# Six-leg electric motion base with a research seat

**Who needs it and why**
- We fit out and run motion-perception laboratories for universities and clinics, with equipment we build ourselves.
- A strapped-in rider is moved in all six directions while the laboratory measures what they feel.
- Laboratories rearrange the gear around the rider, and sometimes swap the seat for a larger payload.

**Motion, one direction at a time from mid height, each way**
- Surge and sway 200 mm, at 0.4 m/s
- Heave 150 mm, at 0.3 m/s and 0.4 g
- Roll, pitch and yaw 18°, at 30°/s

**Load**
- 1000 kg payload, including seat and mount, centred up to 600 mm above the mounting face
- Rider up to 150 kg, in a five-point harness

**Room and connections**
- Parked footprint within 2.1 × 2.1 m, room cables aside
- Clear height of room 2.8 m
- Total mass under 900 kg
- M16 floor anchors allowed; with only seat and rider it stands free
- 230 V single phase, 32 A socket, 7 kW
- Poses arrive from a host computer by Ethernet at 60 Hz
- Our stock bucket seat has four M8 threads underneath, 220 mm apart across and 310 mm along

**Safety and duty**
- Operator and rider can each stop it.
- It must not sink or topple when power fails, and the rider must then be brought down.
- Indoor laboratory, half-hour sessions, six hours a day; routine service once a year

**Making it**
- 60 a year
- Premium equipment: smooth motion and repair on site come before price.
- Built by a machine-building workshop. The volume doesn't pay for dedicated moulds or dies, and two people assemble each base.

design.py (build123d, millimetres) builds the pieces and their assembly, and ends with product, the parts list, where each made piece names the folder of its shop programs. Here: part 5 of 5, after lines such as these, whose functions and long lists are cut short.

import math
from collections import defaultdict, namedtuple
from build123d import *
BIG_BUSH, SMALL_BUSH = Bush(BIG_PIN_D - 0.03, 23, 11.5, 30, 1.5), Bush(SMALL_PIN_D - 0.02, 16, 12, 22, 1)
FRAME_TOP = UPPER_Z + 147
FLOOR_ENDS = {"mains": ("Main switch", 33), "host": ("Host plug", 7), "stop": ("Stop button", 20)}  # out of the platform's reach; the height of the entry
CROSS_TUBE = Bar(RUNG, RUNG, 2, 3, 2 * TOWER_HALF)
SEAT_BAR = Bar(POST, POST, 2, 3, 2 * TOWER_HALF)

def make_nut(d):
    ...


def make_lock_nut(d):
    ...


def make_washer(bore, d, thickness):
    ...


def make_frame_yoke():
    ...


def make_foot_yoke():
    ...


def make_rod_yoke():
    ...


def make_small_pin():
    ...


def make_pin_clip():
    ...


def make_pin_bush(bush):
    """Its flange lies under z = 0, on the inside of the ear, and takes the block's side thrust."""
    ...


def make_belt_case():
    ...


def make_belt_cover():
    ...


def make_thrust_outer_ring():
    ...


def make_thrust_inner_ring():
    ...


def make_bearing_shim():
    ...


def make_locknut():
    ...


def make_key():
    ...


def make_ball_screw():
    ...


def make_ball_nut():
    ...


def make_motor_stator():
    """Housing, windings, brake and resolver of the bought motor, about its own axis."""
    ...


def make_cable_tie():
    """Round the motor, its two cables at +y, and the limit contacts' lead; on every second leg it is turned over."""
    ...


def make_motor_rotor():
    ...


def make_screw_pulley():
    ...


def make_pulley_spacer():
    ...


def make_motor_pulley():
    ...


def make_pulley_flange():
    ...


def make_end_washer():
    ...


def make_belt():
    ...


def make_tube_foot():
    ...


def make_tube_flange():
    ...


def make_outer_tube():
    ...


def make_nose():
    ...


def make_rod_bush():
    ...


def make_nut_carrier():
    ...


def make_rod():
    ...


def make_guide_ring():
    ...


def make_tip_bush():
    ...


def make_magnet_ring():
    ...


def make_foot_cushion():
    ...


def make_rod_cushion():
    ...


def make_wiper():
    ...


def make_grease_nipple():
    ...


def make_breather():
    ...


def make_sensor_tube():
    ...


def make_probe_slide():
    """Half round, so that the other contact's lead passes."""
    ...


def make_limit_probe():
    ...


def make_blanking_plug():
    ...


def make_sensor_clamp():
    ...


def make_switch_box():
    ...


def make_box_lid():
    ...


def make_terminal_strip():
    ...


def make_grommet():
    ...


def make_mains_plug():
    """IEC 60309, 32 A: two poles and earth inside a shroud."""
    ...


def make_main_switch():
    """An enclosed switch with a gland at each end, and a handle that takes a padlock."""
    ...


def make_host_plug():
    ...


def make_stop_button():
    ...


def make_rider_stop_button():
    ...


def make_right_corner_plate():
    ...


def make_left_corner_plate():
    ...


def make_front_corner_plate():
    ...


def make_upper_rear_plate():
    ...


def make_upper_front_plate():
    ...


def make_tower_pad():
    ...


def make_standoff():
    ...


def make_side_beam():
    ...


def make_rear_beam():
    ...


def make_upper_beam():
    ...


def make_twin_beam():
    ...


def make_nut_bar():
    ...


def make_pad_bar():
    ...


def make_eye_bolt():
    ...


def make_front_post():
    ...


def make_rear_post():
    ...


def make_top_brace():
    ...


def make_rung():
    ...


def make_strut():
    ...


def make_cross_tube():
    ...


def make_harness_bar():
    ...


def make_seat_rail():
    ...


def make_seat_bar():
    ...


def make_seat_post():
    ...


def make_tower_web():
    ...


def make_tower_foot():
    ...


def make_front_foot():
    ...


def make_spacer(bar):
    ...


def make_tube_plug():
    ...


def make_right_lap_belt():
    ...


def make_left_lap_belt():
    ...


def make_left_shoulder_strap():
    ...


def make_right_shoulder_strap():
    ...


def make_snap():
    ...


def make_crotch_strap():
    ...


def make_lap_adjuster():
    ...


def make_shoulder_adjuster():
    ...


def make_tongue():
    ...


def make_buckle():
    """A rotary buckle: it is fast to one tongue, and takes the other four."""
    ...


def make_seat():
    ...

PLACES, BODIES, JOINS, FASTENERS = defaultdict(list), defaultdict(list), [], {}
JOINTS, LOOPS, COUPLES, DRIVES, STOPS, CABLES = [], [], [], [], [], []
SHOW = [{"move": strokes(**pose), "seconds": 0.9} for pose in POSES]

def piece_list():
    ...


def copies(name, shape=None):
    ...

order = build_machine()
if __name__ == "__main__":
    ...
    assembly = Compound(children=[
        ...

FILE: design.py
        *copies("Washer M24", make_washer(25, 44, 4)),  # Washer M24
        *copies("Lock nut M24", make_lock_nut(24)),  # Lock nut M24
        *copies("Belt case", make_belt_case()),  # Belt case
        *copies("Thrust bearing outer ring", make_thrust_outer_ring()),  # Thrust bearing outer ring
        *copies("Thrust bearing inner ring", make_thrust_inner_ring()),  # Thrust bearing inner ring
        *copies("Bearing shim", make_bearing_shim()),  # Bearing shim
        *copies("Tube foot", make_tube_foot()),  # Tube foot
        *copies("Foot cushion", make_foot_cushion()),  # Foot cushion
        *copies("Ball screw", make_ball_screw()),  # Ball screw
        *copies("Ball nut", make_ball_nut()),  # Ball nut
        *copies("Locknut", make_locknut()),  # Locknut
        *copies("Pulley spacer", make_pulley_spacer()),  # Pulley spacer
        *copies("Key", make_key()),  # Key
        *copies("Screw pulley", make_screw_pulley()),  # Screw pulley
        *copies("End washer", make_end_washer()),  # End washer
        *copies("Motor stator", make_motor_stator()),  # Motor stator
        *copies("Motor rotor", make_motor_rotor()),  # Motor rotor
        *copies("Pulley flange", make_pulley_flange()),  # Pulley flange
        *copies("Motor pulley", make_motor_pulley()),  # Motor pulley
        *copies("Toothed belt", make_belt()),  # Toothed belt
        *copies("Nut carrier", make_nut_carrier()),  # Nut carrier
        *copies("Magnet ring", make_magnet_ring()),  # Magnet ring
        *copies("Guide ring", make_guide_ring()),  # Guide ring
        *copies("Tip bush", make_tip_bush()),  # Tip bush
        *copies("Foot yoke", make_foot_yoke()),  # Foot yoke
        *copies("Small pin bush", make_pin_bush(SMALL_BUSH)),  # Small pin bush
        *copies("Belt cover", make_belt_cover()),  # Belt cover
        *copies("Rod", make_rod()),  # Rod
        *copies("Rod cushion", make_rod_cushion()),  # Rod cushion
        *copies("Outer tube", make_outer_tube()),  # Outer tube
        *copies("Tube flange", make_tube_flange()),  # Tube flange
        *copies("Nose", make_nose()),  # Nose
        *copies("Rod bush", make_rod_bush()),  # Rod bush
        *copies("Rod wiper", make_wiper()),  # Rod wiper
        *copies("Sensor tube", make_sensor_tube()),  # Sensor tube
        *copies("Probe slide", make_probe_slide()),  # Probe slide
        *copies("Limit probe", make_limit_probe()),  # Limit probe
        *copies("Blanking plug", make_blanking_plug()),  # Blanking plug
        *copies("Sensor clamp", make_sensor_clamp()),  # Sensor clamp
        *copies("Rod yoke", make_rod_yoke()),  # Rod yoke
        *copies("Grease nipple", make_grease_nipple()),  # Grease nipple
        *copies("Breather", make_breather()),  # Breather
        *copies("Switch box", make_switch_box()),  # Switch box
        *copies("Terminal strip", make_terminal_strip()),  # Terminal strip
        *copies("Grommet", make_grommet()),  # Grommet
        *copies("Box lid", make_box_lid()),  # Box lid
        *copies("Cable tie", make_cable_tie()),  # Cable tie
        *copies("Small pin", make_small_pin()),  # Small pin
        *copies("Pin clip", make_pin_clip()),  # Pin clip
        *copies("Frame yoke", make_frame_yoke()),  # Frame yoke
        *copies("Right corner plate", make_right_corner_plate()),  # Right corner plate
        *copies("Left corner plate", make_left_corner_plate()),  # Left corner plate
        *copies("Front corner plate", make_front_corner_plate()),  # Front corner plate
        *copies("Side beam", make_side_beam()),  # Side beam
        *copies("Nut bar", make_nut_bar()),  # Nut bar
        *copies("Rear beam", make_rear_beam()),  # Rear beam
        *copies("Eye bolt", make_eye_bolt()),  # Eye bolt
        *copies("Nut M16", make_nut(16)),  # Nut M16
        *copies("Standoff", make_standoff()),  # Standoff
        *copies("Upper rear plate", make_upper_rear_plate()),  # Upper rear plate
        *copies("Upper front plate", make_upper_front_plate()),  # Upper front plate
        *copies("Twin beam", make_twin_beam()),  # Twin beam
        *copies("Upper beam", make_upper_beam()),  # Upper beam
        *copies("Tower pad", make_tower_pad()),  # Tower pad
        *copies("Pad bar", make_pad_bar()),  # Pad bar
        *copies("Rider stop button", make_rider_stop_button()),  # Rider stop button
        *copies("Tower foot", make_tower_foot()),  # Tower foot
        *copies("Front post", make_front_post()),  # Front post
        *copies("Rear post", make_rear_post()),  # Rear post
        *copies("Strut", make_strut()),  # Strut
        *copies("Rung", make_rung()),  # Rung
        *copies("Top brace", make_top_brace()),  # Top brace
        *copies("Seat rail", make_seat_rail()),  # Seat rail
        *copies("Seat post", make_seat_post()),  # Seat post
        *copies("Front foot", make_front_foot()),  # Front foot
        *copies("Cross tube", make_cross_tube()),  # Cross tube
        *copies("Tower web", make_tower_web()),  # Tower web
        *copies("Harness bar", make_harness_bar()),  # Harness bar
        *copies("Seat bar", make_seat_bar()),  # Seat bar
        *copies("Tube plug", make_tube_plug()),  # Tube plug
        *copies("Bucket seat", make_seat()),  # Bucket seat
        *copies("Long spacer", make_spacer(SEAT_BAR)),  # Long spacer
        *copies("Short spacer", make_spacer(CROSS_TUBE)),  # Short spacer
        *copies("Cover snap", make_snap()),  # Cover snap
        *copies("Right lap belt", make_right_lap_belt()),  # Right lap belt
        *copies("Lap adjuster", make_lap_adjuster()),  # Lap adjuster
        *copies("Tongue", make_tongue()),  # Tongue
        *copies("Washer M8", make_washer(8.4, 16, 1.6)),  # Washer M8
        *copies("Lock nut M8", make_lock_nut(8)),  # Lock nut M8
        *copies("Right shoulder strap", make_right_shoulder_strap()),  # Right shoulder strap
        *copies("Shoulder adjuster", make_shoulder_adjuster()),  # Shoulder adjuster
        *copies("Left lap belt", make_left_lap_belt()),  # Left lap belt
        *copies("Buckle", make_buckle()),  # Buckle
        *copies("Left shoulder strap", make_left_shoulder_strap()),  # Left shoulder strap
        *copies("Crotch strap", make_crotch_strap()),  # Crotch strap
        *copies("Main switch", make_main_switch()),  # Main switch
        *copies("Mains plug", make_mains_plug()),  # Mains plug
        *copies("Host plug", make_host_plug()),  # Host plug
        *copies("Stop button", make_stop_button()),  # Stop button
        *copies("Hexagon bolt M12x16"),  # Hexagon bolt M12x16
        *copies("Cap screw M6x12"),  # Cap screw M6x12
        *copies("Cap screw M4x8"),  # Cap screw M4x8
        *copies("Button screw M4x6"),  # Button screw M4x6
        *copies("Button screw M3x8"),  # Button screw M3x8
        *copies("Button screw M3x5"),  # Button screw M3x5
        *copies("Button screw M4x12"),  # Button screw M4x12
        *copies("Cap screw M6x20"),  # Cap screw M6x20
        *copies("Button screw M4x8"),  # Button screw M4x8
        *copies("Cap screw M6x16"),  # Cap screw M6x16
        *copies("Countersunk screw M12x30"),  # Countersunk screw M12x30
        *copies("Countersunk screw M6x20"),  # Countersunk screw M6x20
        *copies("Cap screw M6x40"),  # Cap screw M6x40
        *copies("Cap screw M8x25"),  # Cap screw M8x25
        *copies("Set screw M5x12"),  # Set screw M5x12
        *copies("Countersunk screw M8x25"),  # Countersunk screw M8x25
        *copies("Cap screw M6x45"),  # Cap screw M6x45
        *copies("Set screw M4x4"),  # Set screw M4x4
        *copies("Set screw M3x6"),  # Set screw M3x6
        *copies("Cap screw M5x45"),  # Cap screw M5x45
        *copies("Cap screw M3x10"),  # Cap screw M3x10
        *copies("Set screw M8x25"),  # Set screw M8x25
        *copies("Cap screw M10x45"),  # Cap screw M10x45
        *copies("Cap screw M12x40"),  # Cap screw M12x40
        *copies("Cap screw M10x60"),  # Cap screw M10x60
        *copies("Countersunk screw M5x16"),  # Countersunk screw M5x16
        *copies("Cap screw M4x16"),  # Cap screw M4x16
        *copies("Cap screw M10x90"),  # Cap screw M10x90
        *copies("Cap screw M8x45"),  # Cap screw M8x45
        *copies("Hexagon bolt M8x45"),  # Hexagon bolt M8x45
        *copies("Hexagon bolt M8x40"),  # Hexagon bolt M8x40
        *copies("Cap screw M8x50"),  # Cap screw M8x50
        *copies("Cap screw M12x140"),  # Cap screw M12x140
    ])

    product = {
        "name": "Six-leg electric motion base with research seat",
        "yearly": 60,
        "pieces": piece_list(),
        "bodies": dict(BODIES),
        # Every screw and thread on the legs and on the platform that has no lock nut is set with thread locker, which isn't listed
        "joins": JOINS,
        "joints": JOINTS,
        "loops": LOOPS,
        "couples": COUPLES,
        "drives": DRIVES,
        "stops": STOPS,
        # With a person it stands free; for the full payload it needs its six floor anchors.
        "carries": [{"on": ["Bucket seat-1"], "newtons": 1500}],
        "tools": [{"on": "Deck plate-1", "at": [0, 0, round(FRAME_TOP + 600)], "payload_kg": 1000}],
        # 230 V 32 A, 6 mm2: mains plug, main switch, filter with breaker, first contactor, link supply; the logic supply is fed ahead of the contactor.
        # The main switch lies out of the platform's reach and takes a padlock. Two of its poles break the mains, and two the battery, which loops out to it in the five-core cable:
        # switched off, nothing is fed and the brakes hold every leg.
        # Earth, 6 mm2: from the inlet to an M6 lug of its own on the floor plate; a second lug bonds chassis, link supply and drives, and a strap the moving frame.
        # A 2.5 mm2 wire goes to each panel, and a core in each motor cable and in the resistor's lead.
        # 325 V 22 A, 43 A peak: link supply to the six drives; lifting the full load at full leg speed takes 6.9 kW.
        # The braking resistor stands outside, on the lid strip. It takes 39 kW at 390 V; six legs that brake from full speed at peak torque give 34 kW.
        # 48 V 25 A: battery, main switch, battery guard; from there to the logic supply, and through the second contactor to the link, so that the computer can park after a power cut.
        # The guard opens 5 minutes after a power cut (8 of the 240 Wh), or at 42 V; the mains or the lowering key closes it again.
        # Each motor: a 4 x 2.5 mm2 cable from its drive (9 A, 17 A peak) with a pair for its brake, and a resolver cable that also carries its thermistor and both limit contacts.
        # Each drive slows its leg so that it comes to rest ahead of the limit contacts; its safety module checks that by the resolver, and by the contacts as a second channel.
        # A limit contact makes the drive brake at peak torque, which takes 15 mm at most, the last 9 in the cushion. If the leg doesn't slow, the safety module
        # takes the torque off and closes the brake at once. Only at homing speed, 20 mm/s, may a leg pass the lower contact, to park; a jumped belt tooth shows there in the count.
        # 24 V 10 A: logic supply to the computer (1.3 A), the drives' logic on the bus cable (2 A), the interface board (0.6 A), and the safety relay's contacts for brakes and coils (4.6 A).
        # Interface board: it feeds the fans and the safety relay, each through a fuse of its own, and leads the relay's two channels through the operator's button, the rider's button and the watchdog relay.
        # Lowering key, beside the operator's button: while it is held, it holds the watchdog relay in the computer's place and, on the blue cable, raises the drives' homing inputs.
        # After a reset each drive then draws its leg in by itself, on mains or battery, and both stop buttons still work.
        # Safety relay: it tells the computer at once, and the drives ramp down. After 0.5 s it opens both contactors and, on the yellow cable from drive to drive,
        # both safe torque off channels and the supply of the six brakes (0.7 A each), whose springs then hold every leg where it stands.
        # It starts again only from the operator's reset button, and only if both contactors' mirror contacts have closed; the computer then parks the platform.
        "cables": CABLES,
        "order": order,
        "show": SHOW,
        "beside": ["Mains plug-1", *[f"{name}-1" for name, _ in FLOOR_ENDS.values()]],
        "spec": {"grams": 810000, "volts": 230, "watts": 7000},
    }
